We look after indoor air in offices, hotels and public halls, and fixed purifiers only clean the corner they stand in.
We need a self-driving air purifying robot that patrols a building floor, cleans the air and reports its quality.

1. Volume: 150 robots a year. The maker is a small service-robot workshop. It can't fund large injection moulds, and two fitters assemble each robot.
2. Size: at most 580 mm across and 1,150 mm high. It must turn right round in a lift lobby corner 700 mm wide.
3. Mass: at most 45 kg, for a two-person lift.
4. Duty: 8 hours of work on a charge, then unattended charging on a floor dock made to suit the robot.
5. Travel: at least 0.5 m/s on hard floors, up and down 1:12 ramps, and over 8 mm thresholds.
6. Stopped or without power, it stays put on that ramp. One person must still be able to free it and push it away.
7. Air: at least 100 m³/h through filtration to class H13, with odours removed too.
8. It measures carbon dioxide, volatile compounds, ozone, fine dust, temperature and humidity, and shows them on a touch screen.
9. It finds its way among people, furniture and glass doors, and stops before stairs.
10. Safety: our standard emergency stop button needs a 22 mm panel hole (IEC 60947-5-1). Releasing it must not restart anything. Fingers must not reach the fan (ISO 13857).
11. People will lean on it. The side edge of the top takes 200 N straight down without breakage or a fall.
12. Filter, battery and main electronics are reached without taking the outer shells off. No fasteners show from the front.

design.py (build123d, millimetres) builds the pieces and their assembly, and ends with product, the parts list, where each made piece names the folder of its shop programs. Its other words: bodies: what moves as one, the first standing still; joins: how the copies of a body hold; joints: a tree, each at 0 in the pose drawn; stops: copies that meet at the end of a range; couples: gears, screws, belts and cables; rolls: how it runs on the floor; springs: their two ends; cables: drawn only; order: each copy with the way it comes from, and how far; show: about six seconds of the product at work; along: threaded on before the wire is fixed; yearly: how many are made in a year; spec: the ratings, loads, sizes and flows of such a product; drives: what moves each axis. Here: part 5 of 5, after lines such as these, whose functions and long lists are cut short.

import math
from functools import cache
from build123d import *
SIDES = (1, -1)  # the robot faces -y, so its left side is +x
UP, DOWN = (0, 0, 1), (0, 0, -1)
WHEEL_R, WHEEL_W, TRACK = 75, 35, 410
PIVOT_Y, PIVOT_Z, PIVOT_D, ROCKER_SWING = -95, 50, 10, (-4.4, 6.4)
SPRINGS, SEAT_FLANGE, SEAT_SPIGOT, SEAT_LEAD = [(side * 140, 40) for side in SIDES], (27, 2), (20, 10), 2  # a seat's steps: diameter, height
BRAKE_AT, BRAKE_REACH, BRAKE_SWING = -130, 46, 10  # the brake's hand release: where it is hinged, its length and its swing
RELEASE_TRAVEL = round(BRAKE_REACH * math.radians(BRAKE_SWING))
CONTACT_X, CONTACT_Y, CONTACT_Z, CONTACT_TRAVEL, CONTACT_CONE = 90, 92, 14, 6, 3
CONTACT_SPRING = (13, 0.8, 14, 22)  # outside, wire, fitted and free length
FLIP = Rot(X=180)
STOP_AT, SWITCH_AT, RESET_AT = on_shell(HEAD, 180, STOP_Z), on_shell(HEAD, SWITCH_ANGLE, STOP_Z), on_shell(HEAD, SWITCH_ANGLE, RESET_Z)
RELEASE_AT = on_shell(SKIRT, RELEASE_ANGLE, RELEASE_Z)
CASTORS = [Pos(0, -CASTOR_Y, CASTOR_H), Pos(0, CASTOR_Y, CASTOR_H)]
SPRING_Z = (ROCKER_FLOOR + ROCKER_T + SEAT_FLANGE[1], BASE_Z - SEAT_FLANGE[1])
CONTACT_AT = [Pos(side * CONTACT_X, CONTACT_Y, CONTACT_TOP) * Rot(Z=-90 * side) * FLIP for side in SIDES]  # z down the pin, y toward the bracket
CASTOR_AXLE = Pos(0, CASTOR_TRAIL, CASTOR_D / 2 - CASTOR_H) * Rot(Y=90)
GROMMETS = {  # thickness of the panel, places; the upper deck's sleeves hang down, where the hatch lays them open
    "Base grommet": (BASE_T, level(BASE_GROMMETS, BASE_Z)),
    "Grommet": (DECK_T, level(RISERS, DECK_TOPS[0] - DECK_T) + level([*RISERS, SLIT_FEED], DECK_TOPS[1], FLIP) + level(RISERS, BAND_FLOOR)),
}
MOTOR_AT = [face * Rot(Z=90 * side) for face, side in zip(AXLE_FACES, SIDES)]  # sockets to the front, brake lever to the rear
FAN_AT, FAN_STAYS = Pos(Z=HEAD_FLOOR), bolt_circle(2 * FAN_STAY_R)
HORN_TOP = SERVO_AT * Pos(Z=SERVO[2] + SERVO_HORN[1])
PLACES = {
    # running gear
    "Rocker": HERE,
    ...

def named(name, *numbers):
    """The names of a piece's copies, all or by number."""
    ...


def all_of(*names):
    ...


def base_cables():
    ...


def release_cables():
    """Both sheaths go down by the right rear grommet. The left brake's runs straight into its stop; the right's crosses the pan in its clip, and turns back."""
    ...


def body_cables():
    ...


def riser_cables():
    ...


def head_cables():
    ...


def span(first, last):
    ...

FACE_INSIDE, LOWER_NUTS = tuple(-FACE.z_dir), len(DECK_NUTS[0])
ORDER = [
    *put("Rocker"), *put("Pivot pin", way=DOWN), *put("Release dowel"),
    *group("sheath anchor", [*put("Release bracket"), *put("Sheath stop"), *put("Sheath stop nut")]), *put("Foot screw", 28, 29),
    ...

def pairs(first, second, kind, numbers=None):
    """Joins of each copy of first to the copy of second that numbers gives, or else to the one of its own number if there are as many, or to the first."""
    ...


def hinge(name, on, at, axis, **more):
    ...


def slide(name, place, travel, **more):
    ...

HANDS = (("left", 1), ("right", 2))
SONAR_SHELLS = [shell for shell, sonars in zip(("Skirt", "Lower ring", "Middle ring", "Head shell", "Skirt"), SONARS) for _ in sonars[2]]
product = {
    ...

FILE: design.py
    "joins": [
        *pairs("Pivot pin", "Rocker", "press"), *pairs("Pivot bush", "Pivot hanger", "press"),
        *pairs("Pivot circlip", "Pivot pin", "snap"), *pairs("Bearing circlip", "Bearing housing", "snap"),
        *pairs("Bearing outer ring", "Bearing housing", "press", (1, 1, 2, 2)),
        *[[f"Deck nut-{n}", "Lower deck-1" if n <= LOWER_NUTS else "Upper deck-1", "press"] for n in span(1, LOWER_NUTS + 4)],
        *pairs("Bracket nut", "Deck bracket", "press"), *pairs("Post dowel", "Base plate", "press"), *pairs("Release dowel", "Rocker", "press"),
        *pairs("Base grommet", "Base plate", "snap"), *pairs("Duct grommet", "Outlet duct", "snap"), *pairs("Cover grommet", "Cover pillar", "snap"),
        *[[f"Cover grommet-{n}", "Screen plate-1" if n <= 2 else "Camera cradle-1", "snap"] for n in span(1, 4)],
        *[[f"Grommet-{n}", f"{plate}-1", "snap"] for n, plate in enumerate(["Lower deck"] * 2 + ["Upper deck"] * 3 + ["Intake band"] * 2, 1)],
        *[[tie, sleeve, "tie"] for tie, sleeve in zip(named("Cable tie"), all_of(*GROMMETS))],
        *pairs("Strap pad", "Battery strap", "glue"),
        *[[f"Sonar holder-{n}", f"{shell}-1", "glue"] for n, shell in enumerate(SONAR_SHELLS, 1)],
        *[join for first, second in (
            ("Front mask", "Skirt"), ("Front window", "Front mask"), ("Front diffuser", "Front mask"), ("Waist mask", "Waist"), ("Light baffle", "Waist mask"),
            ("Front bezel", "Skirt"), ("Waist bezel", "Waist"), ("Shelf ledge", "Head shell"), ("Chin ledge", "Head shell"), ("Cover lug", "Top cover"),
            ("Waist window", "Waist mask"), ("Waist diffuser", "Waist mask"), ("Light slit", "Middle ring"), ("Filter ramp", "Intake band"),
            ("Filter wedge", "Filter door"), ("Duct seal", "Top cover"), ("Speaker", "Top cover"), ("Light sensor", "Top cover"), ("Face camera", "Top cover"),
            ("Microphone", "Top cover"), ("Screen gasket", "Screen"), ("Presence sensor", "Head shell"), ("Dome", "Dome collar")) for join in pairs(first, second, "glue")],
        *[[f"Door block-{n}", "Intake band-1" if n <= 4 else "Waist-1", "glue"] for n in span(1, 8)],
        *pairs("Door insert", "Door block", "press"), *pairs("Lug insert", "Cover lug", "press"),  # knurled, and melted in with a hot tip
        *[[f"Bonded boss-{n}", "Top cover-1" if n <= 6 else "Skirt-1", "glue"] for n in span(1, 10)],
    ],
    "joints": [
        hinge("rocker", "frame", (0, PIVOT_Y, PIVOT_Z), (1, 0, 0), range=list(ROCKER_SWING), holds_by="load"),  # the floor sets it
        *[hinge(f"{hand} wheel", "rocker", (side * TRACK / 2, 0, WHEEL_R), (1, 0, 0)) for (hand, _), side in zip(HANDS, SIDES)],
        *[hinge(f"{hand} lever", "rocker", (MOTOR_AT[k - 1] * Pos(Z=BRAKE_AT)).position, (0, 0, SIDES[k - 1]), range=[0, BRAKE_SWING]) for hand, k in HANDS],
        slide("release", RELEASE_AT * FLIP, RELEASE_TRAVEL, holds_by=["Release knob-1", "Release control-1"]),
        *[joint for end, castor in zip(("front", "rear"), CASTORS) for joint in (
            hinge(f"{end} swivel", "frame", castor.position, UP), hinge(f"{end} castor", f"{end} swivel", (castor * CASTOR_AXLE).position, (1, 0, 0)))],
        hinge("fan", "frame", FAN_AT.position, UP),
        hinge("camera", "frame", HORN_TOP.position, UP, range=[-180, 180]),
        *[slide(f"{hand} contact", CONTACT_AT[k - 1], CONTACT_TRAVEL) for hand, k in HANDS],
        slide("stop button", STOP_AT, 5),
    ],
    "stops": [
        *[{"joint": "rocker", "at": at, "between": ["Rocker-1", f"Rocker buffer-{k}"]} for k, at in zip((3, 1), ROCKER_SWING)],
        *[{"joint": f"{hand} contact", "at": at, "between": [f"{name}-{k}", f"Contact block-{k}"]} for hand, k in HANDS
          for at, name in ((0, "Contact washer"), (CONTACT_TRAVEL, "Charging contact"))],
    ],
    "couples": [{"follows": f"{hand} lever", "drive": "release", "ratio": BRAKE_SWING / RELEASE_TRAVEL, "cable": True} for hand, _ in HANDS],
    "springs": [
        *[{"copy": f"Rocker spring-{k}", "from": ["rocker", [*at, SPRING_Z[0]]], "to": ["frame", [*at, SPRING_Z[1]]]} for k, at in enumerate(SPRINGS, 1)],
        *[{"copy": f"Contact spring-{k}", "from": ["frame", list(PLACES["Contact spring"][k - 1].position)],
           "to": [f"{hand} contact", list((PLACES["Contact spring"][k - 1] * Pos(Z=CONTACT_SPRING[2])).position)]} for hand, k in HANDS],
    ],
    "drives": [
        *[{"joint": f"{hand} wheel", "by": [f"Gearmotor-{k}", f"Gearmotor shaft-{k}"], "rated": 2.7, "peak": 6, "speed": 456, "brake": True} for hand, k in HANDS],
        {"joint": "fan", "by": ["Fan motor-1", "Impeller-1"], "rated": 0.12, "peak": 0.15, "speed": 18000},
        {"joint": "camera", "by": ["Pan servo-1", "Servo horn-1"], "rated": 0.2, "peak": 0.5, "speed": 90},
    ],
    "rolls": {"along": [0, -1, 0], "wheels": [["left wheel", "Tyre-1"], ["right wheel", "Tyre-2"], ["front castor", "Castor wheel-1"], ["rear castor", "Castor wheel-2"]]},
    "cables": base_cables() + release_cables() + body_cables() + riser_cables() + head_cables(),
    "order": ORDER,
    "show": [
        {"light": True, "move": {"fan": 720, "camera": -120}, "seconds": 1.4},
        {"move": {"roll": 600, "fan": 2520, "camera": 0}, "seconds": 2},
        {"move": {"fan": 3960, "camera": 120}, "seconds": 1.4},
        {"move": {"roll": 900, "fan": 5400, "camera": 0}, "seconds": 1.4},
    ],
    "spec": {
        "grams": 40000,
        "size": [505, 540, 1018], "volts": 25.6, "watts": 125, "run_hours": 8,
        "loads": [{"on": "Top cover-1", "newtons": 200, "way": [0, 0, -1], "at": [185, 25, 919]}],  # someone leans on the shelf
        "flows": [{"of": "air", "in": [0, -182, 748], "out": [0, 73, 920]}],
    },
}
